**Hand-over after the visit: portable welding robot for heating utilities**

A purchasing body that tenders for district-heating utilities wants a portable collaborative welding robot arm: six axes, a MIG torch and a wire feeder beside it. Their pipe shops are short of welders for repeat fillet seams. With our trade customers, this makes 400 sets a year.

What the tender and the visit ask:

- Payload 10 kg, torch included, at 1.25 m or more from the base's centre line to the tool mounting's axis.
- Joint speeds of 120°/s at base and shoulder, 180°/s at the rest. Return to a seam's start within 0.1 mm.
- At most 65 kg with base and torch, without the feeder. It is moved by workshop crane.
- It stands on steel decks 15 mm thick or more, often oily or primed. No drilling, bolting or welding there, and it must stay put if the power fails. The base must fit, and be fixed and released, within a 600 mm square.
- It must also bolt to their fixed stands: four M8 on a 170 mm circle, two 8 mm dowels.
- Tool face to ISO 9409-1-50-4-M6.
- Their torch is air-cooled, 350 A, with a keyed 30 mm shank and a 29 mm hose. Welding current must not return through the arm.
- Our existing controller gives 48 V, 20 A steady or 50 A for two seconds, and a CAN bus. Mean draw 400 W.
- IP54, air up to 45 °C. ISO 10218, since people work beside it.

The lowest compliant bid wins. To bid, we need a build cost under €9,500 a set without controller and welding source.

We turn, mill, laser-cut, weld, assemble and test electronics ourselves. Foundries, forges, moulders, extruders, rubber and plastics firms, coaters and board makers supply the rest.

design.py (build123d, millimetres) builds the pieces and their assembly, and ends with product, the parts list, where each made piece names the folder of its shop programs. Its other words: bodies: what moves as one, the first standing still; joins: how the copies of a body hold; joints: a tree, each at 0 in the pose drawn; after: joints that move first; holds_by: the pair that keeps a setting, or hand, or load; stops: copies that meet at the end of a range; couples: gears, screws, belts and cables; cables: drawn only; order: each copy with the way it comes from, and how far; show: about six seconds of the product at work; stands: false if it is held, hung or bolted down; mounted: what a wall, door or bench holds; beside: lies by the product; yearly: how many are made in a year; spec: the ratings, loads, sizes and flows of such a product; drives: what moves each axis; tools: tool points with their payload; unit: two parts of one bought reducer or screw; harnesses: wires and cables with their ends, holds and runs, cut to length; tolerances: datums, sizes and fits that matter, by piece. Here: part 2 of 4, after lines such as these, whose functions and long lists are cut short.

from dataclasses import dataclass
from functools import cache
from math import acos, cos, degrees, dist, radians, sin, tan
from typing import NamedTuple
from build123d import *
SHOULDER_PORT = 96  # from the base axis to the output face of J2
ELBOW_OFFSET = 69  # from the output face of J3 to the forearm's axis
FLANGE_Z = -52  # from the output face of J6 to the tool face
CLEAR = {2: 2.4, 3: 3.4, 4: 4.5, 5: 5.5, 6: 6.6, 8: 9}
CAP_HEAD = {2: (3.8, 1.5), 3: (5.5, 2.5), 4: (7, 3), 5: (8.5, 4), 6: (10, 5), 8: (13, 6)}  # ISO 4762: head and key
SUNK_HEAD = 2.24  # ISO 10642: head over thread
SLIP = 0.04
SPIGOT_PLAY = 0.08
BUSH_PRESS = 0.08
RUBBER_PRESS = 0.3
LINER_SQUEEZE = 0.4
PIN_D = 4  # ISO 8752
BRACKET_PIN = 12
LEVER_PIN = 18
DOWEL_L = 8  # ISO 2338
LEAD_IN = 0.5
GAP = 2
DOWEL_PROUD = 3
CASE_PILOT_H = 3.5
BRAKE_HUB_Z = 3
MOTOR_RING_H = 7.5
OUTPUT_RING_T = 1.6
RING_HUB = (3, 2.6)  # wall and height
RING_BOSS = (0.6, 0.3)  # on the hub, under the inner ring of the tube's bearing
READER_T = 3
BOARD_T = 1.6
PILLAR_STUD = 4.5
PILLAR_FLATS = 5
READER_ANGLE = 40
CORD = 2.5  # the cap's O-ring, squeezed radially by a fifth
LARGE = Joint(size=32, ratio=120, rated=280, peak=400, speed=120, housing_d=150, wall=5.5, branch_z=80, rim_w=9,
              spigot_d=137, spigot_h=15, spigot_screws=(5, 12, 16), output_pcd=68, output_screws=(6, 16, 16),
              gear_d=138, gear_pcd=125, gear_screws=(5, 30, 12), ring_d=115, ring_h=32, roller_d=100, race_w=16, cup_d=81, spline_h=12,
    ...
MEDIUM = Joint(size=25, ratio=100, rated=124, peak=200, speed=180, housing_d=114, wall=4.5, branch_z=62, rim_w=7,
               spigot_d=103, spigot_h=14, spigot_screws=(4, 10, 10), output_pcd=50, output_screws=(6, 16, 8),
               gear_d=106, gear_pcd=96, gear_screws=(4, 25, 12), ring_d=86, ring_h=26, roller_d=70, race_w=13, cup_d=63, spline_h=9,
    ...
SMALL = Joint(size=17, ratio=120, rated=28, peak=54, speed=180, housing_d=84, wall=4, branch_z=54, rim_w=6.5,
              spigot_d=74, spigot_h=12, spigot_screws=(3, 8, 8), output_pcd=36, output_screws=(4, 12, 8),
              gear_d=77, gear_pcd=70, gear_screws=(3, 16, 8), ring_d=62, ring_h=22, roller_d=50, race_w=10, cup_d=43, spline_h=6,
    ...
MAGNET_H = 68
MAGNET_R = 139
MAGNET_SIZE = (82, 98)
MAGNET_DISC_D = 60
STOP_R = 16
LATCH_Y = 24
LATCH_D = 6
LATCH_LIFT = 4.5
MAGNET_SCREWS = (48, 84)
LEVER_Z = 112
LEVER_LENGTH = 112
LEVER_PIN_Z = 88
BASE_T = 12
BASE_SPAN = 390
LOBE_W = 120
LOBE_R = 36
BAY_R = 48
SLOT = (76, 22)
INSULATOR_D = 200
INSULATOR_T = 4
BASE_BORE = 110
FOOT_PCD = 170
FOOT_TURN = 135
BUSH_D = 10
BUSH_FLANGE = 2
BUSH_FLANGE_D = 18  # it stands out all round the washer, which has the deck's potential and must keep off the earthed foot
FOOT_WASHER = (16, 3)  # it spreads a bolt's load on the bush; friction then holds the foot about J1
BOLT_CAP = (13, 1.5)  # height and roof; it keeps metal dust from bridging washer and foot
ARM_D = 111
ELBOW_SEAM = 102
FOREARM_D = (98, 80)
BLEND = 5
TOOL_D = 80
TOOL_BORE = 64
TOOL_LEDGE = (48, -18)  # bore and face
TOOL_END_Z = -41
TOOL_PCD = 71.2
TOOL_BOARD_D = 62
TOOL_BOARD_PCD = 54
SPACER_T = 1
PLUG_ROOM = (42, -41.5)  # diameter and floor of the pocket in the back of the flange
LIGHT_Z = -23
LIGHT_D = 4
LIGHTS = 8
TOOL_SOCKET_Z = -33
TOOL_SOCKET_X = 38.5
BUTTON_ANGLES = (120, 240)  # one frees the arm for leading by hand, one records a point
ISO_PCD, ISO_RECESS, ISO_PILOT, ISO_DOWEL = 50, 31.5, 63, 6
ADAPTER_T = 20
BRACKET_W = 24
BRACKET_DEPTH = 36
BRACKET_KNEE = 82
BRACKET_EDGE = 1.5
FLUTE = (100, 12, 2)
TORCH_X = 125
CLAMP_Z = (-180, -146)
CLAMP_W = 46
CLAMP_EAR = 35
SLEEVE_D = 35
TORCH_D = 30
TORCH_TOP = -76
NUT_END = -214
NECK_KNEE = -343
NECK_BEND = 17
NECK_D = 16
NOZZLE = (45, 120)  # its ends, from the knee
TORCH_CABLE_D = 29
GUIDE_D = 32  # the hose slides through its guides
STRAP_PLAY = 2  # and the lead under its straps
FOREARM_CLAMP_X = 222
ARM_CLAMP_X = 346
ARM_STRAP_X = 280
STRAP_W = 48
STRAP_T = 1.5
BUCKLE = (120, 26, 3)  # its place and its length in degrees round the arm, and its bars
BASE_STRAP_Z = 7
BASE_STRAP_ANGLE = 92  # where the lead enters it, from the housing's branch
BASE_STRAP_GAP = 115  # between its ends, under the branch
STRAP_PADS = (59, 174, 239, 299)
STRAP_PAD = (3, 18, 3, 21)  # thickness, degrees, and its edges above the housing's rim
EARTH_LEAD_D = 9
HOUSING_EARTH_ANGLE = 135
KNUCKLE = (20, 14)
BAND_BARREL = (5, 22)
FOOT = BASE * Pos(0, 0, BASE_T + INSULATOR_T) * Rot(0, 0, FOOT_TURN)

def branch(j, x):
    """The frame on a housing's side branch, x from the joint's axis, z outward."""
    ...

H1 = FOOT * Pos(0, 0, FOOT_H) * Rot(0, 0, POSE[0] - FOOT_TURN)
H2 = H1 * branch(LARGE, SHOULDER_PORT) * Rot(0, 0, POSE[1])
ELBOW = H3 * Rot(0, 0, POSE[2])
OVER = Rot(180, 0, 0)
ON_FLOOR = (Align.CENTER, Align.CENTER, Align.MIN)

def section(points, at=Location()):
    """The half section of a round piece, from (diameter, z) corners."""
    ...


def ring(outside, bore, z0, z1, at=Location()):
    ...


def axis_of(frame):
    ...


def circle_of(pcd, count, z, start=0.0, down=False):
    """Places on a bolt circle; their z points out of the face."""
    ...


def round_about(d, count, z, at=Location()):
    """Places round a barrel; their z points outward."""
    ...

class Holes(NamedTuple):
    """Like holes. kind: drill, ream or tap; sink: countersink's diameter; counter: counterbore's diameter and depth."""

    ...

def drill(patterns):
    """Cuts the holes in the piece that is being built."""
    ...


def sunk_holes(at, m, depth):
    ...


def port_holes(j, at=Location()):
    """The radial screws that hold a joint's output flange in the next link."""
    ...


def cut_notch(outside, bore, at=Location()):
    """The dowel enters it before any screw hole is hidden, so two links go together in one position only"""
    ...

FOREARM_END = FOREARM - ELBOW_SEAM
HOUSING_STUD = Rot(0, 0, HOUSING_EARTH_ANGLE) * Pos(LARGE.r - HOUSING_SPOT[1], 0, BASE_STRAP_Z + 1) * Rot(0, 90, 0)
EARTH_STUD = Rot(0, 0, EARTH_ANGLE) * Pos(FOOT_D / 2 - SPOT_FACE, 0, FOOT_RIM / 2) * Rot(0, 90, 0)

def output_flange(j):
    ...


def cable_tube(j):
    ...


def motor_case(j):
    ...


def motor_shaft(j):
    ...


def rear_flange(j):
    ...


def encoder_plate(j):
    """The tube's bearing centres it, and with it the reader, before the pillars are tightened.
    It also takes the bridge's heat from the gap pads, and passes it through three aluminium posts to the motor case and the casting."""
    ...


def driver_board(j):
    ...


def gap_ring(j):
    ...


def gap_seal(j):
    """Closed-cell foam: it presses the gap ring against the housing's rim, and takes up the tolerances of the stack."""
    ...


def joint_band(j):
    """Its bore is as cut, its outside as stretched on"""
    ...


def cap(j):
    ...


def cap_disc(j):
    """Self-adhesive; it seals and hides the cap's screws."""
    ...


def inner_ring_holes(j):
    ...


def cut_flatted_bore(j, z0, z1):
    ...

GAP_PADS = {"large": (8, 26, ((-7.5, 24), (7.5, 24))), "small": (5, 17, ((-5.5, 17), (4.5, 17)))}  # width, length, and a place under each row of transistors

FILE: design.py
def brake(j):
    """Magnet yoke with coil and springs, armature and end plate; the disc runs between the last two."""
    bore, top = j.nose_d + 7, j.brake_h
    with BuildPart() as yoke:
        revolve(section([(bore, 0), (j.brake_d, 0, LEAD_IN), (j.brake_d, top - 6), (j.brake_d - 1, top - 6), (j.brake_d - 1, top - 2), (j.brake_d, top - 2), (j.brake_d, top), (bore, top),
                         (bore, top - 2), (j.brake_pcd - 4.5, top - 2), (j.brake_pcd - 4.5, top - 4.3), (bore, top - 4.3)]), Axis.Z)
        drill([Holes(circle_of(j.brake_pcd, 3, top, 90), CLEAR[j.brake_screws[0]], top + 1)])
    return yoke.part


def brake_disc(j):
    hub, top = j.nose_d + 4, j.brake_h - 2.15
    with BuildPart() as disc:
        revolve(section([(0, BRAKE_HUB_Z), (hub, BRAKE_HUB_Z), (hub, top - 2), (j.brake_pcd - 6, top - 2), (j.brake_pcd - 6, top), (0, top)]), Axis.Z)
        cut_flatted_bore(j, 0, top)
    return disc.part


def motor_encoder_ring(j):
    """z = 0 is the magnetised face."""
    bore, hub, inside, outside = j.nose_seal[0], j.nose_d + 4, j.encoder_d - 12, j.encoder_d - 5
    with BuildPart() as track:
        revolve(section([(bore, -MOTOR_RING_H), (hub, -MOTOR_RING_H), (hub, -3.4), (outside, -3.4), (outside, 0), (inside, 0), (inside, -2.4), (bore, -2.4)]), Axis.Z)
    return track.part


def ring_hub_holes(j):
    wall, high = RING_HUB
    return [Holes(round_about(j.tube_d + 2 * wall, 4, high - 1.5)[:2], 2, wall + 0.2, "tap")]


def output_encoder_ring(j):
    """It has no shoulder: a gauge laid across the three posts holds it at the read gap, within 0.05, while the two set screws in its hub are tightened."""
    hub, boss, outside, high = j.tube_d + 2 * RING_HUB[0], j.tube_d + 2 * RING_BOSS[0], j.encoder_d - 14, RING_HUB[1]
    with BuildPart() as track:
        revolve(section([(j.tube_d, -OUTPUT_RING_T), (outside, -OUTPUT_RING_T), (outside, 0), (hub, 0), (hub, high), (boss, high), (boss, high + RING_BOSS[1]), (j.tube_d, high + RING_BOSS[1])]), Axis.Z)
        drill(ring_hub_holes(j))
    return track.part


def reader_holes(j):
    return [Holes(circle_of(j.encoder_d - 8, 2, 0, READER_ANGLE), 2, READER_T, "tap")]


def encoder_reader(j):
    with BuildPart() as reader:
        revolve(ring(j.encoder_d, j.tube_d + 2 * RING_HUB[0] + 2, -READER_T, 0), Axis.Z)
        revolve(ring(j.tail_bearing[1] + 3, 0, -READER_T / 2, 0), Axis.Z, mode=Mode.SUBTRACT)
        drill(reader_holes(j))
    return reader.part


def board_grommet(j):
    d = j.board_hole
    with BuildPart() as grommet:
        revolve(section([(j.bundle_d, -1.2), (d + 1.6, -1.2, 0.6), (d + 1.6, 0), (d, 0), (d, BOARD_T), (d + 1.6, BOARD_T), (d + 1.6, BOARD_T + 1.2, 0.6), (j.bundle_d, BOARD_T + 1.2)]), Axis.Z)
    return grommet.part


def tube_grommet(j):
    """It guards the tube's edge and leaves the wires free to twist."""
    d, bore = j.tube_bore + RUBBER_PRESS, 0.8 * j.tube_bore
    with BuildPart() as grommet:
        revolve(section([(bore, -1.2, 0.6), (d + 4, -1.2, 0.6), (d + 4, 0), (d, 0), (d, 3, 0.5), (bore, 3)]), Axis.Z)
    return grommet.part


def lead_grommet(j):
    d, bore, high = j.lead_hole + RUBBER_PRESS, 0.75 * j.lead_hole, j.back_t + CASE_PILOT_H
    with BuildPart() as grommet:
        revolve(section([(bore, -0.6), (d + 1.5, -0.6), (d + 1.5, 0), (d, 0), (d, high, 0.3), (bore, high)]), Axis.Z)
    return grommet.part


def pillar_thread(length):
    return min(length - 1.2, 8)


def pillar(length, flats=PILLAR_FLATS, stud=PILLAR_STUD):
    with BuildPart() as post:
        with BuildSketch():
            RegularPolygon(flats / 2, 6, major_radius=False)
        extrude(amount=length)
        revolve(section([(0, -stud), (3, -stud, 0.3), (3, 0), (0, 0)]), Axis.Z)
        drill([Holes([Pos(0, 0, length)], 3, pillar_thread(length))])
    return post.part


def cap_screw(m, length):
    head, key = CAP_HEAD[m]
    with BuildPart() as screw:
        revolve(section([(0, -length), (m, -length, 0.12 * m), (m, 0), (head, 0), (head, m, 0.1 * m), (0, m)]), Axis.Z)
        with BuildSketch(Plane.XY.offset(m)):
            RegularPolygon(key / 2, 6, major_radius=False)
        extrude(amount=-0.55 * m, mode=Mode.SUBTRACT)
    return screw.part


def sunk_screw(m, length):
    with BuildPart() as screw:
        revolve(section([(0, -length), (m, -length, 0.1 * m), (m, (1 - SUNK_HEAD) * m / 2), (SUNK_HEAD * m, 0), (0, 0)]), Axis.Z)
        with BuildSketch():
            RegularPolygon((m + 1) / 4, 6, major_radius=False)
        extrude(amount=-0.44 * m, mode=Mode.SUBTRACT)
    return screw.part


def set_screw(m, length):
    with BuildPart() as screw:
        revolve(section([(0, -length), (m, -length, 0.12 * m), (m, 0), (0, 0)]), Axis.Z)
        with BuildSketch():
            RegularPolygon(0.225 * m, 6, major_radius=False)
        extrude(amount=-0.6 * m, mode=Mode.SUBTRACT)
    return screw.part


def washer(bore, outside, thickness):
    with BuildPart() as disc:
        revolve(ring(outside, bore, 0, thickness), Axis.Z)
    return disc.part


def make_dowel():
    with BuildPart() as pin:
        revolve(section([(0, 0), (PIN_D, 0, 0.4), (PIN_D, DOWEL_L, 0.4), (0, DOWEL_L)]), Axis.Z)
    return pin.part


# Tool end

TOOL_SOCKET, *BUTTONS = [Rot(0, 0, angle) * Pos(TOOL_SOCKET_X, 0, TOOL_SOCKET_Z) * Rot(0, 90, 0) for angle in (180, *BUTTON_ANGLES)]
TOOL_DOWEL = Pos(TOOL_PCD / 2 + 0.4, 0, TOOL_END_Z) * OVER
TOOL_BOARD = Pos(0, 0, TOOL_LEDGE[1] - SPACER_T) * OVER


def tool_body_profile():
    j, (bore, ledge) = SMALL, TOOL_LEDGE
    return [(bore, ledge), (TOOL_BORE, ledge), (TOOL_BORE, TOOL_END_Z, LEAD_IN), (TOOL_D, TOOL_END_Z, LEAD_IN), (TOOL_D, ledge), (j.housing_d - 1, ledge + 2), (j.housing_d - 1, -j.spigot_h - 0.5),
            (j.seat_d, -j.spigot_h - 0.5), (j.seat_d, -GAP), (j.spigot_d, -GAP, LEAD_IN), (j.spigot_d, -j.spigot_h), (bore, -j.spigot_h)]


def tool_body_holes():
    spot = TOOL_D / 2 - TOOL_SOCKET_X
    return [Holes(circle_of(TOOL_PCD, 6, TOOL_END_Z, 30, down=True), 3, 7, "tap", blind=True),
            Holes(circle_of(TOOL_BOARD_PCD, 2, TOOL_LEDGE[1], 90, down=True), 3, 6.5, "tap"),
            Holes([at * Pos(0, 0, spot) for at in (TOOL_SOCKET, *BUTTONS)], 8, 10, "tap", counter=(12, spot), fine=1),
            Holes(round_about(TOOL_D, LIGHTS, LIGHT_Z), LIGHT_D, 9, "ream"),
            port_holes(SMALL),
            Holes([TOOL_DOWEL], PIN_D, DOWEL_L - DOWEL_PROUD, "ream", blind=True)]


def make_tool_body():
    with BuildPart() as body:
        revolve(section(tool_body_profile()), Axis.Z)
        cut_notch(SMALL.seat_d, SMALL.spigot_d)
        drill(tool_body_holes())
    return body.part


def tool_flange_profile():
    """Flange sealant closes its face on the tool body"""
    step, back = FLANGE_Z + 6.5, TOOL_END_Z + 2
    return [(0, FLANGE_Z + 6), (ISO_RECESS, FLANGE_Z + 6), (ISO_RECESS, FLANGE_Z, LEAD_IN), (ISO_PILOT, FLANGE_Z, LEAD_IN), (ISO_PILOT, step), (TOOL_D, step, 0.3), (TOOL_D, TOOL_END_Z),
            (TOOL_BORE - SLIP, TOOL_END_Z), (TOOL_BORE - SLIP, back, LEAD_IN), (0, back)]


def tool_flange_holes():
    return [Holes(circle_of(ISO_PCD, 4, FLANGE_Z, 45, down=True), 6, 8, "tap", blind=True),
            Holes(circle_of(ISO_PCD, 1, FLANGE_Z, 90, down=True), ISO_DOWEL, 7, "ream", blind=True),
            Holes(circle_of(TOOL_PCD, 6, FLANGE_Z + 6.5, 30, down=True), CLEAR[3], 5, sink=3 * SUNK_HEAD),
            Holes([Pos(TOOL_DOWEL.position.X, 0, FLANGE_Z + 6.5) * OVER], PIN_D + 0.1, 5, "ream")]


def make_tool_flange():
    with BuildPart() as flange:
        revolve(section(tool_flange_profile()), Axis.Z)
        revolve(ring(PLUG_ROOM[0], 0, PLUG_ROOM[1], 0), Axis.Z, mode=Mode.SUBTRACT)
        drill(tool_flange_holes())
    return flange.part


def make_tool_board():
    with BuildPart() as board:
        with BuildSketch():
            Circle(TOOL_BOARD_D / 2)
            Circle(SMALL.board_hole / 2, mode=Mode.SUBTRACT)
            with PolarLocations(TOOL_BOARD_PCD / 2, 2, 90):
                Circle(1.6, mode=Mode.SUBTRACT)
        extrude(amount=BOARD_T)
    return board.part


def make_teach_button():
    """Its plunger is drawn in one with its case"""
    with BuildPart() as button:
        revolve(section([(0, -7), (8, -7, LEAD_IN), (8, 0), (11.5, 0), (11.5, 2.2, 0.6), (7.5, 2.2), (7.5, 3, 0.4), (0, 3)]), Axis.Z)
    return button.part


def make_light_pipe():
    shank = LIGHT_D - 0.1
    barbs = [p for z in (-5, -2) for p in ((shank, z - 2), (LIGHT_D + 0.1, z - 1), (LIGHT_D + 0.1, z), (shank, z))]
    with BuildPart() as pipe:
        revolve(section([(0, -8), (shank, -8, 0.3), *barbs, (shank, 0), (7, 0), (7, 1.2, 0.8), (0, 1.2)]), Axis.Z)
    return pipe.part


def panel_socket(thread, deep, flats, barrel, high):
    with BuildPart() as socket:
        with BuildSketch():
            RegularPolygon(flats / 2, 6, major_radius=False)
        extrude(amount=3)
        revolve(section([(0, -deep), (thread, -deep, LEAD_IN), (thread, 1), (barrel, 1.5), (barrel, high), (barrel - 2, high), (barrel - 2, high / 2), (0, high / 2)]), Axis.Z)
    return socket.part


def make_tool_socket():
    return panel_socket(8, 7, 10, 9, 10)


def make_arm_socket():
    return panel_socket(20, 14, 25, 23, 22)


# Torch and its bracket

BRACKET_SCREWS = [Pos(x, 0, 0) for x in (-2, 9.5)]
CLAMP_FACE = TORCH_X - CLAMP_W / 2 - 7
CLAMP_ROWS = (CLAMP_Z[0] + 7, CLAMP_Z[0] + 19)
ADAPTER_PINS = [Pos(4, y, -ADAPTER_T) for y in (-7, 7)]
CLAMP_PINS = [Pos(CLAMP_FACE, y, z) * Rot(0, 90, 0) for y, z in ((7, CLAMP_Z[1] - 6), (-7, sum(CLAMP_ROWS) / 2))]
ADAPTER_GRIP = 9.5
KNEE_BACK = BRACKET_KNEE - 8
KNEE_Z = CLAMP_Z[0] + 28
SLIT = 2
TORCH_KEY = Pos(0, CLAMP_W / 2, sum(CLAMP_Z) / 2) * Rot(-90, 0, 0)  # a pin through clamp and sleeve into the torch's keyway
BRACKET_BACK = Edge.make_line((3 - BRACKET_DEPTH / 2, 0, -ADAPTER_T), (KNEE_BACK, 0, KNEE_Z))
BRACKET_SLANT = Plane(BRACKET_BACK @ 0, x_dir=BRACKET_BACK % 0, z_dir=Vector(0, 1, 0).cross(BRACKET_BACK % 0)).location  # x down its back, z out of it
FLUTES = [BRACKET_SLANT * Pos(88, side * BRACKET_W / 2, -15) * Rot(-90 * side, 0, 0) for side in (-1, 1)]


def torch_adapter_profile():
    return [(0, -ADAPTER_T), (ISO_PILOT + 3, -ADAPTER_T, 1), (ISO_PILOT + 3, 0, 1), (ISO_RECESS - SLIP, 0), (ISO_RECESS - SLIP, 4, LEAD_IN), (0, 4)]


def pin_holes(places, turn=Location()):
    return Holes([at * turn for at in places], PIN_D, BRACKET_PIN / 2 + 0.5, blind=True)


def torch_adapter_holes():
    return [Holes(circle_of(ISO_PCD, 4, -ADAPTER_T, 45, down=True), CLEAR[6], ADAPTER_T + 0.5, counter=(11, ADAPTER_T - ADAPTER_GRIP)),
            pin_holes(ADAPTER_PINS, OVER),
            Holes([at * Pos(0, 0, 4) for at in BRACKET_SCREWS], CLEAR[5], ADAPTER_T + 5, counter=(9.5, 14)),
            Holes(circle_of(ISO_PCD, 1, 0, 90), ISO_DOWEL, 6, "ream", blind=True)]


def make_torch_adapter():
    with BuildPart() as adapter:
        revolve(section(torch_adapter_profile()), Axis.Z)
        drill(torch_adapter_holes())
    return adapter.part


def torch_bracket_holes():
    return [Holes([at * Pos(0, 0, -ADAPTER_T) for at in BRACKET_SCREWS], 5, 12, "tap", blind=True),
            Holes([Pos(KNEE_BACK, 0, z) * Rot(0, -90, 0) for z in CLAMP_ROWS], CLEAR[5], CLAMP_FACE - KNEE_BACK + 1, counter=(9.5, 8)),
            pin_holes(ADAPTER_PINS + CLAMP_PINS),
            Holes([BRACKET_SLANT * Pos(34, 0, 0)], 5, 8, "tap", blind=True)]


def torch_bracket_sketch():
    half = BRACKET_DEPTH / 2
    with BuildSketch(Plane.XZ) as outline:
        Polygon((3 - half, -ADAPTER_T), (KNEE_BACK, KNEE_Z), (KNEE_BACK, CLAMP_Z[0]), (CLAMP_FACE, CLAMP_Z[0]), (CLAMP_FACE, CLAMP_Z[1] + 14), (3 + half, -ADAPTER_T), align=None)
        fillet(vertices().sort_by_distance((KNEE_BACK, KNEE_Z))[0], 9)
    return outline.sketch


def make_torch_bracket():
    with BuildPart() as bracket:
        extrude(torch_bracket_sketch(), BRACKET_W / 2, both=True)
        chamfer([e for side in bracket.faces().filter_by(Axis.Y) for e in side.edges()], BRACKET_EDGE)
        with BuildSketch(*FLUTES):
            SlotOverall(*FLUTE[:2])
        extrude(amount=-FLUTE[2], mode=Mode.SUBTRACT)
        drill(torch_bracket_holes())
    return bracket.part


def torch_clamp_holes():
    ears = [Pos(TORCH_X + CLAMP_EAR - 6.5, 0, z) * Rot(90, 0, 0) for z in (CLAMP_Z[0] + 8, CLAMP_Z[1] - 8)]
    return [Holes([Pos(CLAMP_FACE, 0, z) * Rot(0, -90, 0) for z in CLAMP_ROWS], 5, 8.4, "tap", blind=True),
            Holes([at * Pos(0, 0, BRACKET_W / 2) for at in ears], CLEAR[5], BRACKET_W / 2),
            Holes([at * OVER * Pos(0, 0, BRACKET_W / 2) for at in ears], 5, BRACKET_W / 2, "tap"),
            pin_holes(CLAMP_PINS, OVER),
            Holes([Pos(TORCH_X, 0, 0) * TORCH_KEY], PIN_D, (CLAMP_W - SLEEVE_D) / 2 + 1)]


def torch_clamp_sketch():
    w, ear = CLAMP_W / 2, BRACKET_W / 2
    side = [(CLAMP_FACE, ear), (TORCH_X - 12, w), (TORCH_X + 9, w), (TORCH_X + 20, ear), (TORCH_X + CLAMP_EAR, ear)]
    with BuildSketch(Plane.XY.offset(CLAMP_Z[0])) as outline:
        Polygon(*[(x, -y) for x, y in side], *side[::-1], align=None)
        fillet(vertices().group_by(Axis.X)[3], 9)
    return outline.sketch


def make_torch_clamp():
    with BuildPart() as clamp:
        extrude(torch_clamp_sketch(), CLAMP_Z[1] - CLAMP_Z[0])
        with BuildSketch(Plane.XY.offset(CLAMP_Z[0])):
            with Locations((TORCH_X, 0)):
                Circle(SLEEVE_D / 2)
                Rectangle(CLAMP_EAR, SLIT, align=(Align.MIN, Align.CENTER))
        extrude(amount=CLAMP_Z[1] - CLAMP_Z[0], mode=Mode.SUBTRACT)
        drill(torch_clamp_holes())
    return clamp.part


def torch_insulator_profile():
    return [(TORCH_D + SLIP, CLAMP_Z[0], LEAD_IN), (SLEEVE_D - SLIP, CLAMP_Z[0], LEAD_IN), (SLEEVE_D - SLIP, CLAMP_Z[1]), (TORCH_D + SLIP, CLAMP_Z[1])]


def torch_insulator_holes():
    return [Holes([TORCH_KEY * Pos(0, 0, (SLEEVE_D - CLAMP_W) / 2)], CLEAR[PIN_D], (SLEEVE_D - TORCH_D) / 2 + 1)]


def make_torch_insulator():
    with BuildPart() as sleeve:
        revolve(section(torch_insulator_profile()), Axis.Z)
        with Locations((SLEEVE_D / 2, 0, CLAMP_Z[0])):
            Box(SLEEVE_D / 2, SLIT, CLAMP_Z[1] - CLAMP_Z[0], align=ON_FLOOR, mode=Mode.SUBTRACT)
        drill(torch_insulator_holes())
    return sleeve.part


def make_torch_handle():
    """The torch's own ways for current, wire and gas are left out"""
    with BuildPart() as handle:
        revolve(section([(0, NUT_END + 4), (TORCH_D, NUT_END + 4, 1), (TORCH_D, CLAMP_Z[1]), (37, CLAMP_Z[1], 1), (38, TORCH_TOP - 14), (TORCH_CABLE_D + 3, TORCH_TOP, 1), (0, TORCH_TOP)]), Axis.Z)
        with Locations(TORCH_KEY * Pos(0, -PIN_D, -BRACKET_PIN - 0.3)):
            Box(PIN_D + 0.1, CLAMP_Z[1] - NUT_END, BRACKET_PIN, align=(Align.CENTER, Align.MIN, Align.MIN), mode=Mode.SUBTRACT)
    return handle.part


def make_torch_nut():
    with BuildPart() as nut:
        revolve(section([(NECK_D, NUT_END), (44, NUT_END, 2), (44, CLAMP_Z[0], 1), (TORCH_D, CLAMP_Z[0]), (TORCH_D, NUT_END + 3), (NECK_D, NUT_END + 3)]), Axis.Z)
        with Locations(*circle_of(48, 12, NUT_END)):
            Cylinder(3.5, 26, align=ON_FLOOR, mode=Mode.SUBTRACT)
    return nut.part


NECK_TIP = Pos(0, 0, NECK_KNEE) * Rot(0, 180 + NECK_BEND, 0)


def make_torch_neck():
    with BuildPart() as neck:
        with BuildLine():
            FilletPolyline((0, 0, NUT_END + 4), (0, 0, NECK_KNEE), (NECK_TIP * Pos(0, 0, NOZZLE[0] + 30)).position, radius=90)
        with BuildSketch(Plane.XY.offset(NUT_END + 4)):
            Circle(NECK_D / 2)
        sweep()
        revolve(section([(0, NOZZLE[0] + 29), (11, NOZZLE[0] + 29), (11, NOZZLE[1] - 30), (8, NOZZLE[1] - 28), (8, NOZZLE[1] - 2, 2), (0, NOZZLE[1] - 2)], NECK_TIP), axis_of(NECK_TIP))  # contact tip
    return neck.part


def make_gas_nozzle():
    a, b = NOZZLE
    with BuildPart() as nozzle:
        revolve(section([(NECK_D, a), (25, a, 2), (25, a + 12), (23, a + 13), (25, a + 14), (25, a + 29), (24, a + 30), (25, a + 31), (25, b - 32), (18, b), (15, b), (21, b - 32), (21, a + 25), (NECK_D, a + 25)]), Axis.Z)
    return nozzle.part


def spring_pin(length):
    """As fitted, its slit nearly shut."""
    d = PIN_D + BUSH_PRESS
    with BuildPart() as pin:
        revolve(section([(0.6 * PIN_D, -length / 2), (d, -length / 2, LEAD_IN), (d, length / 2, LEAD_IN), (0.6 * PIN_D, length / 2)]), Axis.Z, 350)
    return pin.part


def make_tool_dowel():
    """A diamond pin: it clocks the adapter and leaves the centring to the spigot"""
    long, short, tight, free = ISO_DOWEL / 2 + 1.5, ISO_DOWEL / 2 - 0.3, ISO_DOWEL + 0.03, ISO_DOWEL - 0.02
    with BuildPart() as pin:
        revolve(section([(0, 0), (tight, 0, LEAD_IN), (tight, ISO_DOWEL), (free, ISO_DOWEL), (free, 2 * ISO_DOWEL, LEAD_IN), (0, 2 * ISO_DOWEL)]), Axis.Z)
        with BuildSketch(Plane.XY.offset(ISO_DOWEL)):
            Circle(ISO_DOWEL)
            Polygon((-long, 0), (0, -short), (long, 0), (0, short), align=None, mode=Mode.SUBTRACT)
        extrude(amount=ISO_DOWEL, mode=Mode.SUBTRACT)
    return pin.part


# Magnetic base

MAGNETS = [Rot(0, 0, 90 * k) * Pos(MAGNET_R, 0, 0) for k in range(4)]
LATCH = Pos(0, LATCH_Y, 0)
LATCH_COLLAR = (MAGNET_H - 12, MAGNET_H - 10)


def magnet_corners(z):
    return [Pos(x * MAGNET_SCREWS[0] / 2, y * MAGNET_SCREWS[1] / 2, z) for x in (-1, 1) for y in (-1, 1)]


def base_plate_holes():
    return [Holes(circle_of(FOOT_PCD, 4, BASE_T), 8, BASE_T + 3, "tap"),
            Holes(circle_of(FOOT_PCD, 2, BASE_T, FOOT_TURN), 8, BASE_T, "ream"),
            sunk_holes([lobe * at for lobe in MAGNETS for at in magnet_corners(BASE_T)], 5, BASE_T),
            Holes([lobe * Pos(36, y, BASE_T) for lobe in MAGNETS for y in (-5, 5)], 4, BASE_T)]


def base_plate_sketch():
    with BuildSketch() as outline:
        Rectangle(BASE_SPAN, LOBE_W)
        Rectangle(LOBE_W, BASE_SPAN)
        fillet(vertices().sort_by_distance((0, 0))[:4], BAY_R)
        fillet(vertices().sort_by_distance((0, 0))[-8:], LOBE_R)
        Circle(BASE_BORE / 2, mode=Mode.SUBTRACT)
        with PolarLocations(MAGNET_R, 4):
            SlotOverall(*SLOT, rotation=90, mode=Mode.SUBTRACT)
    return outline.sketch


def make_base_plate():
    with BuildPart() as plate:
        extrude(base_plate_sketch(), BASE_T)
        drill(base_plate_holes())
    return plate.part


def insulating_disc_holes():
    return [Holes(circle_of(FOOT_PCD, 4, INSULATOR_T) + circle_of(FOOT_PCD, 2, INSULATOR_T, FOOT_TURN), CLEAR[8], INSULATOR_T)]


def make_insulating_disc():
    with BuildPart() as disc:
        Cylinder(INSULATOR_D / 2, INSULATOR_T, align=ON_FLOOR)
        drill(insulating_disc_holes())
    return disc.part


def make_insulating_bush():
    with BuildPart() as bush:
        revolve(section([(8.2, -10), (BUSH_D, -10), (BUSH_D, 0), (BUSH_FLANGE_D, 0), (BUSH_FLANGE_D, BUSH_FLANGE), (8.2, BUSH_FLANGE)]), Axis.Z)
    return bush.part


def make_bolt_cap():
    """Its bore is as moulded. It is stretched over the washer, and stands on the bush's flange"""
    bore_d, (high, roof) = FOOT_WASHER[0] - RUBBER_PRESS, BOLT_CAP
    with BuildPart() as cover:
        revolve(section([(bore_d, 0), (BUSH_FLANGE_D, 0), (BUSH_FLANGE_D, high, 1), (0, high), (0, high - roof), (bore_d, high - roof)]), Axis.Z)
    return cover.part


def foot_dowel_profile():
    """Its collar is captive in the insulating disc"""
    d = 8 - SPIGOT_PLAY
    return [(0, -9), (d, -9, LEAD_IN), (d, 0), (8.6, 0), (8.6, INSULATOR_T - 0.5), (d, INSULATOR_T - 0.5), (d, INSULATOR_T + 7, LEAD_IN), (0, INSULATOR_T + 7)]


def make_foot_dowel():
    with BuildPart() as pin:
        revolve(section(foot_dowel_profile()), Axis.Z)
    return pin.part


LUG_END = Pos(-24, 0, 4) * Rot(0, -90, 0)
FOOT_LUG = FOOT * EARTH_STUD * Rot(0, 0, 35)
HOUSING_LUG = H1 * HOUSING_STUD * Rot(0, 0, 90)
EARTH_LUG_T = 1
TOOTHED_WASHER = (5.3, 10, 0.6)  # DIN 6798
CLIP_EYE = Pos(0, 11.5, EARTH_LEAD_D / 2 + 1.7) * Rot(0, -90, 0)


def make_lead_clip():
    """It takes the pull of the lead off the lug"""
    with BuildPart() as clip:
        with BuildSketch():
            with Locations((0, 1.5)):
                SlotOverall(11, 8, rotation=90)
            Circle(CLEAR[3] / 2, mode=Mode.SUBTRACT)
        extrude(amount=EARTH_LUG_T)
        with BuildSketch(Plane.YZ):
            Polygon((4, 0.3), (8, 2.5), (7, 3.7), (4, EARTH_LUG_T), align=None)
        extrude(amount=3, both=True)
        revolve(ring(EARTH_LEAD_D + 1.6, EARTH_LEAD_D, -4, 4, CLIP_EYE), axis_of(CLIP_EYE))
    return clip.part


def make_earth_lug():
    with BuildPart() as lug:
        with BuildSketch():
            with Locations((-5, 0)):
                SlotOverall(21, 11)
            Circle(CLEAR[5] / 2, mode=Mode.SUBTRACT)
        extrude(amount=EARTH_LUG_T)
        revolve(ring(7.5, 0, -14, 0, LUG_END), axis_of(LUG_END))
    return lug.part


def make_magnet_body():
    with BuildPart() as body:
        with BuildSketch():
            RectangleRounded(MAGNET_SIZE[0], MAGNET_SIZE[1] - 26, 22)
        extrude(amount=MAGNET_H - 24)
        with BuildSketch(Plane.XZ):  # the heads of the bolts that join its pole shoes
            with Locations((12, 32)):
                RegularPolygon(5, 6, major_radius=False)
        extrude(amount=MAGNET_SIZE[1] / 2 - 8, both=True)
        revolve(ring(MAGNET_DISC_D + 0.2, 0, 22, MAGNET_H - 24), Axis.Z, mode=Mode.SUBTRACT)
    return body.part


def magnet_head_holes():
    return [Holes(magnet_corners(MAGNET_H), 5, 12, "tap")]


def make_magnet_head():
    with BuildPart() as head:
        with BuildSketch(Plane.XY.offset(MAGNET_H - 24)):
            RectangleRounded(MAGNET_SIZE[0], MAGNET_SIZE[1] - 26, 22)
        extrude(amount=10)
        with BuildSketch(Plane.XY.offset(MAGNET_H)):
            RectangleRounded(*MAGNET_SIZE, 7)
        extrude(amount=-14)
        Cylinder(8.05, MAGNET_H, align=ON_FLOOR, mode=Mode.SUBTRACT)
        with BuildSketch(Plane.XY.offset(MAGNET_H - 24)):  # the groove whose ends stop the rotor's peg
            SlotArc(Edge.make_three_point_arc((STOP_R, 0), (0, STOP_R), (-STOP_R, 0)), LATCH_D + SLIP)
        extrude(amount=LATCH_LIFT, mode=Mode.SUBTRACT)
        drill([*magnet_head_holes(), Holes([Pos(0, LATCH_Y, MAGNET_H)], LATCH_D + 0.1, 25)])
        revolve(ring(LATCH_D + 2.4, 0, LATCH_COLLAR[0] - 0.5, LATCH_COLLAR[1] + LATCH_LIFT, LATCH), axis_of(LATCH), mode=Mode.SUBTRACT)
    return head.part


LEVER_PIN_AT = Pos(0, 0, LEVER_PIN_Z) * Rot(0, 90, 0)


def lever_pin_hole():
    return [Holes([LEVER_PIN_AT * Pos(0, 0, LEVER_PIN)], PIN_D, 2 * LEVER_PIN)]


def make_magnet_rotor():
    """The turning magnet disc with its stem"""
    with BuildPart() as disc:
        revolve(section([(0, 22.1), (MAGNET_DISC_D, 22.1), (MAGNET_DISC_D, MAGNET_H - 24.1), (16, MAGNET_H - 24.1), (16, MAGNET_H), (12, MAGNET_H), (12, LEVER_Z - 15), (0, LEVER_Z - 15)]), Axis.Z)
        with Locations((STOP_R, 0, MAGNET_H - 24.1)):
            Cylinder(LATCH_D / 2, LATCH_LIFT - 0.5, align=ON_FLOOR)
        drill([*lever_pin_hole(), Holes([Pos(0, LATCH_Y, MAGNET_H - 24)], LATCH_D + 0.1, LATCH_LIFT)])
    return disc.part


def make_magnet_latch():
    """A plunger that drops into the rotor at ON, and is pulled up by its knob to let the lever turn. Its spring is left out"""
    tip, knob = MAGNET_H - 23.5 - LATCH_LIFT, MAGNET_H + BASE_T + 2
    with BuildPart() as plunger:
        revolve(section([(0, tip), (LATCH_D, tip, LEAD_IN), (LATCH_D, MAGNET_H), (9, MAGNET_H), (9, knob), (14, knob + 2), (14, knob + 8, 2), (0, knob + 8)]), Axis.Z)
        revolve(ring(LATCH_D + 2, 0, *LATCH_COLLAR), Axis.Z)
    return plunger.part


def make_magnet_lever():
    """The hub on the stem, with lifting eye and lever; half a turn lets go. It is pinned on once the stem is through the plate."""
    grip = Pos(0, 0, LEVER_Z) * Rot(90, 0, 0)
    with BuildPart() as lever:
        revolve(section([(0, LEVER_Z - 15), (12, LEVER_Z - 15), (12, MAGNET_H + 0.5), (19, MAGNET_H + 0.5), (19, LEVER_Z + 9, 2), (0, LEVER_Z + 9)]), Axis.Z)
        revolve(section([(0, -22), (14, -22, 1), (14, 34), (18, 36), (18, LEVER_LENGTH, 2), (0, LEVER_LENGTH)], grip), axis_of(grip))
        with Locations(Pos(0, 0, LEVER_Z + 12) * Rot(0, 90, 0)):
            Torus(14, 3.5)
        drill(lever_pin_hole())
    return lever.part


# Cable clamps, straps and feeder

def forearm_d(x):
    return FOREARM_D[0] + (FOREARM_D[1] - FOREARM_D[0]) * (x - ELBOW_SEAM) / FOREARM_END


def clamp_liner(d0, d1):
    with BuildPart() as liner:
        revolve(section([(d0 - 2 * LINER_SQUEEZE, -12), (d0 + 9, -12, 1.5), (d0 + 9, -4), (d0 + 5, -4), (d0 + 5, 4), (d0 + 9, 4), (d0 + 9, 12, 1.5), (d1 - 2 * LINER_SQUEEZE, 12)]), Axis.Z)
    return liner.part


LUG_T = 3


def lug_holes(r, at=Location()):
    return [at * Pos(LUG_T, s * (r + 7), 0) * Rot(0, 90, 0) for s in (-1, 1)]


def half_band(r, width, hole=CLEAR[3]):
    """Half of a pipe clamp, open toward -x, with its two lugs."""
    with BuildPart() as half:
        with BuildSketch():
            Circle(r + 1.5)
            Rectangle(2 * LUG_T, 2 * r + 22)
            Circle(r, mode=Mode.SUBTRACT)
            split(bisect_by=Plane.YZ)
        extrude(amount=width / 2, both=True)
        drill([Holes(lug_holes(r), hole, LUG_T)])
    return half.part


def saddle_threads(d, reach):
    return [Holes(lug_holes(d / 2 + 2.5) + lug_holes(GUIDE_D / 2, Pos(reach, 0, 0) * Rot(0, 0, 180)), 3, LUG_T, "tap")]


def clamp_saddle(d, reach):
    """Half a band on the link, a post, and half a guide for the torch cable, reach from the link's axis. The post's knuckle is bolted tight, and drawn solid"""
    r, eye = d / 2 + 2.5, GUIDE_D / 2
    middle = Pos((r + reach - eye) / 2, 0, 0)
    with BuildPart() as saddle:
        add(half_band(r, 8, 3))
        add(Pos(reach, 0, 0) * Rot(0, 0, 180) * half_band(eye, 16, 3))
        with Locations(middle * Rot(90, 0, 0)):
            Box(reach - eye - r - 0.4, 8, 10)
            Cylinder(KNUCKLE[0] / 2, KNUCKLE[1])
        heads = [middle * Rot(-90, 0, 0) * Pos(0, 0, KNUCKLE[1] / 2), middle * OVER * Pos(0, 0, KNUCKLE[0] / 2 - 2)]
        with Locations(*heads):
            Cylinder(CAP_HEAD[6][0] / 2, 5, align=ON_FLOOR)
        with BuildSketch(*[at * Pos(0, 0, 5) for at in heads]):
            RegularPolygon(CAP_HEAD[6][1] / 2, 6, major_radius=False)
        extrude(amount=-3, mode=Mode.SUBTRACT)
        with BuildSketch(middle * Rot(90, 0, 0)):  # nut
            RegularPolygon(5, 6, major_radius=False)
        extrude(amount=KNUCKLE[1] / 2 + 5)
    return saddle.part


FOREARM_CLAMP = ELBOW * Pos(FOREARM_CLAMP_X, 0, -ELBOW_OFFSET) * Rot(0, 90, 0) * Rot(0, 0, -75)
ARM_CLAMP = H2 * branch(LARGE, ARM_CLAMP_X) * Rot(0, 0, -120)
FOREARM_REACH, ARM_REACH = 92, 102
ARM_STRAP = H2 * branch(LARGE, ARM_STRAP_X) * Rot(0, 0, -85)
STRAP_BUCKLE = ARM_STRAP * Rot(0, 0, BUCKLE[0])
BASE_STRAP = H1 * Pos(0, 0, BASE_STRAP_Z) * Rot(0, 0, BASE_STRAP_ANGLE)


def outer_half_band(r, width):
    """The half without the post, with a rolled barrel across its crown."""
    d, long = BAND_BARREL
    with BuildPart() as half:
        add(half_band(r, width))
        with Locations((r + d, 0, 0)):
            Cylinder(d / 2, long)
            Box(d - 1, d / 2, width, align=(Align.MAX, Align.CENTER, Align.CENTER))
    return half.part


def make_cable_clamp_cap():
    return outer_half_band(GUIDE_D / 2, 16)


def make_forearm_clamp_band():
    return outer_half_band(forearm_d(FOREARM_CLAMP_X - 12) / 2 + 2.5, 8)


def make_arm_clamp_band():
    return outer_half_band(ARM_D / 2 + 2.5, 8)


def make_forearm_clamp():
    return clamp_saddle(forearm_d(FOREARM_CLAMP_X - 12), FOREARM_REACH)


def make_forearm_clamp_liner():
    return clamp_liner(forearm_d(FOREARM_CLAMP_X - 12), forearm_d(FOREARM_CLAMP_X + 12))


def make_arm_clamp():
    return clamp_saddle(ARM_D, ARM_REACH)


def make_arm_clamp_liner():
    return clamp_liner(ARM_D, ARM_D)

def strap_sketch(d, grow, stand_off, span):
    """Round a link of diameter d and over the earth lead, which lies on it over span degrees."""
    big, small, apart = d / 2 + stand_off + grow, (EARTH_LEAD_D + STRAP_PLAY) / 2 + grow, (d + EARTH_LEAD_D + STRAP_PLAY) / 2
    lean = degrees(acos((big - small) / apart))
    first, last, before, after, middle = (Vector(1, 0).rotate(Axis.Z, a) for a in (0, span, -lean, span + lean, span / 2))
    with BuildSketch() as loop:
        with BuildLine():
            ThreePointArc(after * big, middle * -big, before * big)
            Line(before * big, first * apart + before * small)
            CenterArc(first * apart, small, -lean, lean)
            if span:
                CenterArc((0, 0), apart + small, 0, span)
            CenterArc(last * apart, small, span, lean)
            Line(last * apart + after * small, after * big)
        make_face()
    return loop.sketch


def strap(d, stand_off=0, span=0):
    with BuildPart() as band:
        extrude(strap_sketch(d, STRAP_T, stand_off, span), STRAP_W / 2, both=True)
        extrude(strap_sketch(d, 0, stand_off, span), STRAP_W / 2, both=True, mode=Mode.SUBTRACT)
    return band.part


def make_arm_strap():
    with BuildPart() as band:
        add(strap(ARM_D))
        revolve(ring(ARM_D + 4 * STRAP_T, ARM_D + STRAP_T, -STRAP_W / 2, STRAP_W / 2, Rot(0, 0, BUCKLE[0] + BUCKLE[1] / 2)), Axis.Z, 60)  # its tail, folded back
    return band.part


def make_strap_buckle():
    """The strap's turns round its bars are left out"""
    (_, long, bar), seat = BUCKLE, ARM_D + 2 * STRAP_T
    with BuildPart() as buckle:
        revolve(ring(seat + 2 * bar, seat, -STRAP_W / 2 - bar, STRAP_W / 2 + bar, Rot(0, 0, -long / 2)), Axis.Z, long)
        Box(2 * seat, radians(long) * seat / 2 - 2 * bar, STRAP_W, mode=Mode.SUBTRACT)
    return buckle.part


def make_base_strap():
    """It is not drawn tight: its ends stop at the branch, and it hangs on four hook pads on the turning housing, which keep it clear of the foot and the joint's band"""
    housing, (thick, long, low, high) = BASE_STRAP.inverse() * H1, STRAP_PAD
    under, inside = housing * branch(LARGE, 0), LARGE.housing_d + 2 * thick
    with BuildPart() as band:
        add(strap(LARGE.housing_d + STRAP_PLAY, thick - STRAP_PLAY / 2, HOUSING_EARTH_ANGLE - BASE_STRAP_ANGLE))
        for angle in STRAP_PADS:
            revolve(ring(inside + STRAP_T, LARGE.housing_d, low, high, housing * Rot(0, 0, angle - long / 2)), Axis.Z, long)
        revolve(ring(inside + 4 * STRAP_T, inside + STRAP_T, 10 - STRAP_W / 2, 10 + STRAP_W / 2, Rot(0, 0, 130)), Axis.Z, 40)  # its tail
        revolve(ring(LARGE.housing_d + 2 * BLEND + 2, 0, 0, SHOULDER_PORT, under), axis_of(under), mode=Mode.SUBTRACT)
        with Locations(housing * Pos(LARGE.r, 0, 0)):
            Box(LARGE.housing_d, BASE_STRAP_GAP, 2 * STRAP_W, mode=Mode.SUBTRACT)
    return band.part


FEEDER_W, FEEDER_L, FEEDER_H = 200, 480, 300
SPINDLE = Pos(40, 60, 205) * Rot(0, -90, 0)
FEEDER_DRIVE = Pos(0, 350, 76)
FEEDER_STUD = 16
FEEDER_BARS = ((245, FEEDER_H - 17), (330, FEEDER_H - 14), (236, 205), (442, 150))
FEEDER_BAR = (14, 26)
FEEDER_EDGE = 4
SPOOL_ARM_T = 26
FEEDER_HEAD = (10, 3)
FEEDER_OUTLET = Pos(0, FEEDER_L - 20, 190) * Rot(-90, 0, 0)


def feeder_threads():
    return [Holes([SPINDLE, FEEDER_DRIVE], FEEDER_STUD, 24, "tap", fine=2)]


def feeder_side(x):
    """One side of the cage round the drive."""
    with BuildPart() as cage:
        with BuildSketch(Plane.YZ.offset(x)):
            Polygon((200, 16), (450, 16), (450, 215), (340, FEEDER_H), (235, FEEDER_H), align=None)
            fillet([v for v in vertices() if v.Y > 100], 25)
        extrude(amount=12)
        fillet([e for face in cage.faces().filter_by(Axis.X) for e in face.edges() if e.center().Z > 20], FEEDER_EDGE)
        with BuildSketch(Plane.YZ.offset(x)):
            Polygon((235, 45), (425, 45), (425, 200), (332, FEEDER_H - 28), (262, FEEDER_H - 28), align=None)
            fillet(vertices(), 10)
        extrude(amount=12, mode=Mode.SUBTRACT)
    return cage.part


def spool_arm():
    with BuildPart() as arm:
        with BuildSketch(Plane.YZ.offset(SPINDLE.position.X)):
            Polygon((30, 16), (100, 16), (105, 130), (240, 110), (240, 235), (120, 265), (25, 240), align=None)
            fillet([v for v in vertices() if v.Y > 238], 28)
        extrude(amount=SPOOL_ARM_T)
        fillet([e for e in arm.faces().sort_by(Axis.X)[-1].edges() if e.center().Z > 20], 2 * FEEDER_EDGE)
        revolve(section([(0, -1), (44, -1), (44, -SPOOL_ARM_T - 5, 3), (0, -SPOOL_ARM_T - 5)], SPINDLE), axis_of(SPINDLE))  # the spindle's boss
    return arm.part


def feeder_heads():
    """Screw heads on the lower cross bar, the sides and the floor of the tray."""
    y, z = FEEDER_BARS[2]
    return [*[Pos(x, y - FEEDER_BAR[0] / 2, z) * Rot(90, 0, 0) for x in (-65, -25, 15)],
            *[Pos(s * FEEDER_W / 2, *at) * Rot(0, 90 * s, 0) for s in (-1, 1) for at in ((222, 60), (228, 130), FEEDER_BARS[2], (437, 150))],
            *[Pos(s * 76, y, 16) for s in (-1, 1) for y in (35, 60)], *[Pos(x, 85, 16) for x in (-60, -20, 20)]]


def make_feeder_frame():
    side = FEEDER_W / 2
    with BuildPart() as frame:
        with BuildSketch():  # tray
            with Locations((0, FEEDER_L / 2)):
                RectangleRounded(FEEDER_W, FEEDER_L, 30)
        extrude(amount=28)
        with BuildSketch(Plane.XY.offset(16)):
            with Locations((0, FEEDER_L / 2)):
                RectangleRounded(FEEDER_W - 24, FEEDER_L - 24, 18)
        extrude(amount=12, mode=Mode.SUBTRACT)
        fillet(frame.edges().group_by(Axis.Z)[-1], FEEDER_EDGE)
        add([feeder_side(-side), feeder_side(side - 12), spool_arm()])
        with BuildSketch(Plane.YZ):
            with Locations(*FEEDER_BARS):
                RectangleRounded(*FEEDER_BAR, FEEDER_EDGE)
        extrude(amount=side - 6, both=True)
        with Locations((0, 350, 16)):  # the drive's pedestal
            Box(60, 130, 60, align=ON_FLOOR)
        with Locations(*feeder_heads()):
            Cone(FEEDER_HEAD[0] / 2, FEEDER_HEAD[0] / 2 - 1.5, FEEDER_HEAD[1], align=ON_FLOOR)
        drill(feeder_threads())
    return frame.part


def make_feeder_spindle():
    with BuildPart() as spindle:
        revolve(section([(0, -20), (FEEDER_STUD, -20), (FEEDER_STUD, 0), (66, 0), (66, 6), (50, 8), (50, 135), (54, 135), (54, 152, 3), (30, 152), (30, 164, 3), (0, 164)]), Axis.Z)
    return spindle.part


def make_feeder_drive():
    with BuildPart() as drive:
        with Locations(FEEDER_DRIVE):
            Box(50, 130, 150, align=ON_FLOOR)
        fillet(drive.edges().filter_by(Axis.X).group_by(Axis.Z)[-1], 15)
        revolve(ring(FEEDER_STUD, 0, -20, 0, FEEDER_DRIVE), axis_of(FEEDER_DRIVE))
        with Locations(Pos(0, 350, 115) * Rot(0, 90, 0)):  # motor
            Cylinder(36, 160)
        with Locations(*[Pos(-30, y, z) * Rot(0, 90, 0) for y in (320, 380) for z in (170, 208)]):  # feed rolls
            Cylinder(17, 24)
        revolve(section([(0, -50), (30, -50), (30, -10), (48, -10), (48, 30, 3), (0, 30)], FEEDER_OUTLET), axis_of(FEEDER_OUTLET))
    return drive.part


def make_pipe_collar():
    """The work."""
    with BuildPart() as collar:
        revolve(section([(223, 0), (273, 0), (273, 50, 3), (223, 50, 3)]), Axis.Z)
    return collar.part


# The made pieces of the three joint sizes

def make_output_flange_32():
    return output_flange(LARGE)


def make_cable_tube_32():
    return cable_tube(LARGE)


def make_motor_case_32():
    return motor_case(LARGE)


def make_rear_flange_32():
    return rear_flange(LARGE)


def make_motor_shaft_32():
    return motor_shaft(LARGE)


def make_gap_ring_32():
    return gap_ring(LARGE)


def make_joint_band_32():
    return joint_band(LARGE)


def make_gap_seal_32():
    return gap_seal(LARGE)


def make_cap_32():
    return cap(LARGE)


def make_cap_disc_32():
    return cap_disc(LARGE)


def make_output_flange_25():
    return output_flange(MEDIUM)


def make_cable_tube_25():
    return cable_tube(MEDIUM)


def make_motor_case_25():
    return motor_case(MEDIUM)


def make_rear_flange_25():
    return rear_flange(MEDIUM)


def make_motor_shaft_25():
    return motor_shaft(MEDIUM)


def make_gap_ring_25():
    return gap_ring(MEDIUM)


def make_joint_band_25():
    return joint_band(MEDIUM)


def make_gap_seal_25():
    return gap_seal(MEDIUM)


def make_cap_25():
    return cap(MEDIUM)


def make_cap_disc_25():
    return cap_disc(MEDIUM)


def make_output_flange_17():
    return output_flange(SMALL)


def make_cable_tube_17():
    return cable_tube(SMALL)


def make_motor_case_17():
    return motor_case(SMALL)


def make_rear_flange_17():
    return rear_flange(SMALL)


def make_motor_shaft_17():
    return motor_shaft(SMALL)


def make_gap_ring_17():
    return gap_ring(SMALL)


def make_joint_band_17():
    return joint_band(SMALL)


def make_gap_seal_17():
    return gap_seal(SMALL)


def make_cap_17():
    return cap(SMALL)


def make_cap_disc_17():
    return cap_disc(SMALL)


def make_encoder_plate_large():
    return encoder_plate(LARGE)


def make_driver_board_large():
    return driver_board(LARGE)


def make_driver_board_25():
    return driver_board(MEDIUM)


def make_encoder_plate_small():
    return encoder_plate(SMALL)


def make_driver_board_small():
    return driver_board(SMALL)


# What is made and what is bought

WHITE, SILVER, STEEL, BLACK = "#e8e5dc paint", "anodised aluminium", "steel", "black plastic"
PIECES, PLACES, JOINS, ORDER = {}, {}, [], []
LINKS = ("base", "shoulder", "upper arm", "forearm", "wrist 1", "wrist 2", "tool")
AXES = ("J1 base", "J2 shoulder", "J3 elbow", "J4 wrist 1", "J5 wrist 2", "J6 wrist 3")
BODIES = {name: [] for name in LINKS}
PARTED = (0, 2)  # the joints whose bus ends in a plug pair, in the foot and in the elbow
PORTED = (0, 4, 5)  # those that have another joint on their side, and hold its bus in a clip


def point(frame, x=0, y=0, z=0):
    return [round(v, 3) for v in (frame * Pos(x, y, z)).position]


def way(frame, x=0, y=0, z=1):
    return [round(v, 6) for v in (frame * Pos(x, y, z)).position - frame.position]


def threads(patterns):
    return [{"male": False, "d": h.d, "pitch": h.pitch, "from": point(at), "to": point(at, z=-h.depth)} for h in patterns if h.kind == "tap" for at in h.at]


def male_thread(d, pitch, length, at=Location()):
    return {"male": True, "d": d, "pitch": pitch, "from": point(at), "to": point(at, z=-length)}


def made(name, material, finish, **more):
    PIECES[name] = {"folder": name.lower().replace(" ", "_"), "material": material, "finish": finish, **more}


def bought(name, unit, material, finish, grams, **more):
    PIECES[name] = {"bought": unit, "material": material, "finish": finish, "grams": grams, **more}


for casting in ("Foot", "Base housing", "Shoulder housing", "Upper arm", "Elbow", "Forearm", "Wrist housing"):
    made(casting, "aluminium A356", WHITE)
for bright in ("Tool body", "Tool flange", "Torch adapter", "Torch bracket", "Torch clamp"):
    made(bright, "aluminium 6061-T6", SILVER)
made("Base plate", "aluminium 6061-T6", "#d9d8d2 paint")
made("Insulating disc", "phenolic laminate", "#d8c25a plastic")
made("Foot dowel", "phenolic laminate", "#5a3a22 plastic")
made("Torch insulator", "phenolic laminate", "#5a3a22 plastic")
made("Arm collar", "silicone", "#8f8f8d rubber")
for board in ("Tool board", "Driver board large", "Driver board 25", "Driver board small"):
    made(board, "FR4", "green")

# At top speed the motors' peak line voltages are 35, 33 and 34 V, which leaves a quarter of the 48 V for winding, bridge and bus.
MOTORS = {32: ("2400 rpm, 3 N m rated, 7.5 N m peak, 0.17 N m/A rms", 1650), 25: ("3000 rpm, 1.55 N m rated, 3.9 N m peak, 0.13 N m/A rms", 600), 17: ("3600 rpm, 0.3 N m rated, 0.8 N m peak, 0.11 N m/A rms", 150)}
# What the output bearing must be rated for, and grams. J1's also takes the blow when the shoulder's brake stops a moving arm
GEARS = {32: ("450 N m of tilt, 1000 N m for a moment", 2800), 25: ("200 N m of tilt", 1300), 17: ("64 N m of tilt", 500)}
BRAKES = {32: (5, 8, 360), 25: (2.5, 8, 200), 17: (0.5, 5, 62)}  # N m; watts to open, a quarter of which holds it open; grams
BASE_BRAKE = (1.5, 8, 360)  # J1 bears no weight. A sudden stop makes up to 300 N m at the joint, which can turn the magnets on primer: a brake of 1 N m is still to replace it


def bought_brake(name, n, holds, watts, grams):
    unit = f"spring-applied holding brake {holds} N m, 48 V, {watts / 4:g} W holding, opened by a pulse of {watts} W"
    bought(f"{name} {n}", unit, "steel", "zinc steel", round(0.88 * grams))
    bought(f"{name} disc {n}", unit, "steel", "#6b5136 paint", round(0.12 * grams))


bought_brake("Base brake", LARGE.size, *BASE_BRAKE)
for j in (LARGE, MEDIUM, SMALL):
    n, (rating, motor_g), (tilting, gear_g) = j.size, MOTORS[j.size], GEARS[j.size]
    made(f"Output flange {n}", *(("aluminium 7075-T6", SILVER) if j is SMALL else ("steel C45", "blackened steel")))
    made(f"Cable tube {n}", "aluminium 6061-T6", "aluminium")
    made(f"Motor case {n}", "aluminium 6061-T6", "aluminium")
    made(f"Rear flange {n}", "aluminium 6061-T6", "aluminium")
    made(f"Motor shaft {n}", "steel C45", "blackened steel")
    made(f"Gap ring {n}", "PTFE", "white plastic")
    made(f"Joint band {n}", "silicone", "#e8e5dc rubber")
    made(f"Gap seal {n}", "foam", "#b9b7b0 rubber")
    PIECES[f"Cap seal {n}"] = {"bought": f"ORING {j.o_ring_bore:g}x{CORD}", "material": "rubber NBR", "finish": "black rubber"}
    made(f"Cap {n}", "PC-ABS V0", "#e0452f plastic")
    made(f"Cap disc {n}", "PET", "#e8e5dc plastic")
    gear = f"strain wave reducer size {n}, {j.ratio}:1, high-torque hollow unit with crossed roller bearing for {tilting}"
    for part, share in (("Crossed roller outer ring", 0.31), ("Crossed roller inner ring", 0.25), ("Circular spline", 0.29), ("Flexspline", 0.05), ("Wave generator", 0.1)):
        bought(f"{part} {n}", gear, "steel", STEEL, round(share * gear_g))
    PIECES[f"Crossed roller inner ring {n}"]["threads"] = threads(inner_ring_holes(j))
    motor = f"frameless servo motor {j.stator_d} x {j.stack}, 48 V, {rating}, thermistor in the winding"
    bought(f"Stator {n}", motor, "steel", "dark grey paint", round(0.5 * motor_g))
    bought(f"Stator winding {n}", motor, "copper", "copper", round(0.26 * motor_g))
    bought(f"Rotor {n}", motor, "steel", "nickel", round(0.24 * motor_g))
    name = "ball bearing {}-2Z, {} x {} x {}".format({32: 6807, 25: 6806, 17: 6803}[n], *j.bearing)
    bought(f"Bearing inner ring {n}", name, "steel", STEEL, {32: 11, 25: 9, 17: 3}[n])
    bought(f"Bearing outer ring {n}", name, "steel", STEEL, {32: 18, 25: 16, 17: 5}[n])
    bought(f"Shaft seal {n}", f"shaft seal G{j.bearing[0]}x{j.seal[0]}x{j.seal[1]}", "rubber NBR", "black rubber", 3)
    bought(f"Wave washer {n}", "bearing preload wave washer for a {} bore, {} high as fitted, {} when free, {} N".format(j.bearing[1], *j.preload), "spring steel", "blackened steel", 1)
    for seat, d in (("Shaft", j.bearing[0]), ("Bore", j.bearing[1])):
        bought(f"{seat} snap ring {n}", f"retaining ring without lugs for a {d} {seat.lower()}", "spring steel", "blackened steel", round(0.045 * d, 1), flexible=True)
    bought(f"Board grommet {n}", f"slit grommet for a {j.board_hole} hole, bore {j.bundle_d}", "rubber NBR", "black rubber", 1)
    bought(f"Lead grommet {n}", f"sleeve grommet for a {j.lead_hole} hole", "silicone", "black rubber", 0.2)
    bought(f"Circlip {n}", f"light-series retaining ring for a {j.nose_d} shaft", "spring steel", "blackened steel", 1, flexible=True)
    bought_brake("Brake", n, *BRAKES[n])
for j in (LARGE, SMALL):
    made(f"Encoder plate {j.kit}", "aluminium 5052-H32", "aluminium")
    name = f"dual magnetic ring encoder kit {j.encoder_d} mm, 19 bit absolute, SPI"
    bought(f"Motor encoder ring {j.kit}", name + ": motor ring", "steel", "blackened steel", round(j.encoder_d / 2))
    bought(f"Output encoder ring {j.kit}", name + ": output ring", "steel", "blackened steel", round(j.encoder_d / 2 - 12), threads=threads(ring_hub_holes(j)))
    bought(f"Encoder reader {j.kit}", name + ": reader", "FR4", "#1d4f91 plastic", round(j.encoder_d / 6), threads=threads(reader_holes(j)))
    name = "flanged ball bearing {}-2Z, {} x {} x {}".format("F6704" if j is LARGE else "F6700", *j.tail_bearing)
    bought(f"Tube bearing inner ring {j.kit}", name, "steel", STEEL, j.tube_d / 10)
    bought(f"Tube bearing outer ring {j.kit}", name, "steel", STEEL, j.tube_d / 5)
    bought(f"Nose seal {j.kit}", "shaft seal G{}x{}x{}".format(*j.nose_seal), "rubber NBR", "black rubber", 2)
    bought(f"Gap pad {j.kit}", "thermal gap pad {} x {} x 6, 6 W/mK".format(*GAP_PADS[j.kit][:2]), "silicone", "#7f8fb5 rubber", round(j.board_d / 40))
    bought(f"Edge clip {j.kit}", f"panel edge cable clip for a {j.bundle_d} bundle", "PA6", "white plastic", 0.2, flexible=True)
    bought(f"Tube grommet {j.kit}", f"plug grommet for a {j.tube_bore} bore", "rubber NBR", "black rubber", 1)

MAGNET = "switchable lifting magnet 150 kg, 5 kN breakaway, with safety latch"
bought("Magnet body", MAGNET, "steel", "#3a322e paint", 1450)
bought("Magnet head", MAGNET, "steel", "#a8323c paint", 1250, threads=threads(magnet_head_holes()))
bought("Magnet rotor", MAGNET, "steel", "nickel", 530)
bought("Magnet lever", MAGNET, "steel", "black paint", 250)
bought("Magnet latch", MAGNET, "steel", "black paint", 20)
bought("Foot washer", "hardened washer 8.4 x {} x {}".format(*FOOT_WASHER), "steel", "blackened steel", 3.4)
bought("Bolt cap", f"push-on insulating cap for a {FOOT_WASHER[0]} washer, {BOLT_CAP[0]} high", "silicone", "black rubber", 1.2)
bought("Toothed washer", "serrated lock washer DIN 6798 A 5.3", "steel", "zinc steel", 0.3)
bought("Lead clip", f"rubber-lined P-clip {EARTH_LEAD_D} mm", "stainless steel 304", "stainless steel", 3)
bought("Tie mount", "screw-on cable tie mount, M3", "PA6", "white plastic", 0.4)
bought("Teach button", "sealed push button M8x1, 24 V 0.1 A, with leads", "stainless steel 304", "stainless steel", 4, threads=[male_thread(8, 1, 7)])
PIECES["Dowel"] = {"bought": f"ISO2338 {PIN_D}x{DOWEL_L}", "finish": STEEL}
bought("Insulating bush", "insulating shoulder bush M8", "phenolic laminate", "#e8e5dc plastic", 1)
bought("Earth lug", "crimp ring terminal M5, 16 mm2", "copper", "tin", 5)
for length in (BRACKET_PIN, LEVER_PIN):
    bought(f"Spring pin {length}", f"slotted spring pin ISO 8752 {PIN_D} x {length}", "spring steel", "blackened steel", 0.06 * length)
bought("Tool dowel", "diamond locating pin 6 x 12, hardened", "steel", "steel", 2)
bought("Arm socket", "M23 panel socket, 5 pins and earth, 30 A, M20x1.5", "brass", "nickel", 55, threads=[male_thread(20, 1.5, 14)])
bought("Tool socket", "M8 panel socket, 8 pins, with leads", "brass", "nickel", 6, threads=[male_thread(8, 1, 7)])
bought("Light pipe", "press-in light pipe 4 mm", "PC", "#35e070 plastic", 0.2)
bought("Board spacer", "nylon spacer 3.2 x 6 x 1", "PA6", "white plastic", 0.1)
MIG_TORCH = "air-cooled robot MIG torch 350 A"
bought("Torch handle", MIG_TORCH, "PA6-GF30", BLACK, 330)
bought("Torch nut", MIG_TORCH, "PA6-GF30", BLACK, 50)
bought("Torch neck", MIG_TORCH, "copper", "stainless steel", 260)
bought("Gas nozzle", MIG_TORCH, "copper", "nickel", 90)
BAND_CLAMP = "rubber-lined pipe clamp with post and hose guide"
bought("Cable clamp cap", BAND_CLAMP, "stainless steel 304", "stainless steel", 20)
for limb in ("Forearm", "Arm"):
    bought(f"{limb} clamp", BAND_CLAMP, "stainless steel 304", "stainless steel", 85)
    bought(f"{limb} clamp band", BAND_CLAMP, "stainless steel 304", "stainless steel", 22)
    bought(f"{limb} clamp liner", BAND_CLAMP, "rubber EPDM", "black rubber", 35)
CINCH_STRAP = f"hook-and-loop strap {STRAP_W} mm with buckle"
bought("Arm strap", CINCH_STRAP, "fabric", "#ecebf4 plastic", 15, flexible=True)
bought("Strap buckle", CINCH_STRAP, "POM", "#d8d5cf plastic", 2)
bought("Base strap", f"hook-and-loop strap {STRAP_W} mm with four self-adhesive hook pads", "fabric", "#ecebf4 plastic", 15, flexible=True)
WIRE_FEEDER = "four-roll MIG wire feeder 24 V"
bought("Feeder frame", WIRE_FEEDER, "steel", "#1c6b3e paint", 5200, threads=threads(feeder_threads()))
bought("Feeder spindle", WIRE_FEEDER, "PA6-GF30", BLACK, 400, threads=[male_thread(FEEDER_STUD, 2, 20)])
bought("Feeder drive", WIRE_FEEDER, "aluminium", "zinc steel", 3400, threads=[male_thread(FEEDER_STUD, 2, 20, FEEDER_DRIVE)])
bought("Pipe collar", "workpiece: steel pipe 273 x 25", "steel", "#5b5048 paint", 7600, prop=True)


# Where each copy goes, what joins it, and the order of assembly

def copy(name, at, body):
    PLACES.setdefault(name, []).append(at)
    BODIES.setdefault(body, []).append(f"{name}-{len(PLACES[name])}")
    return BODIES[body][-1]


def put(copies, frame, side=1, travel=120):
    """A step of the order: the copies come along z of the frame, from its + or - side."""
    return {"put": [copies] if isinstance(copies, str) else list(copies), "from": way(frame, z=side), "travel": travel}
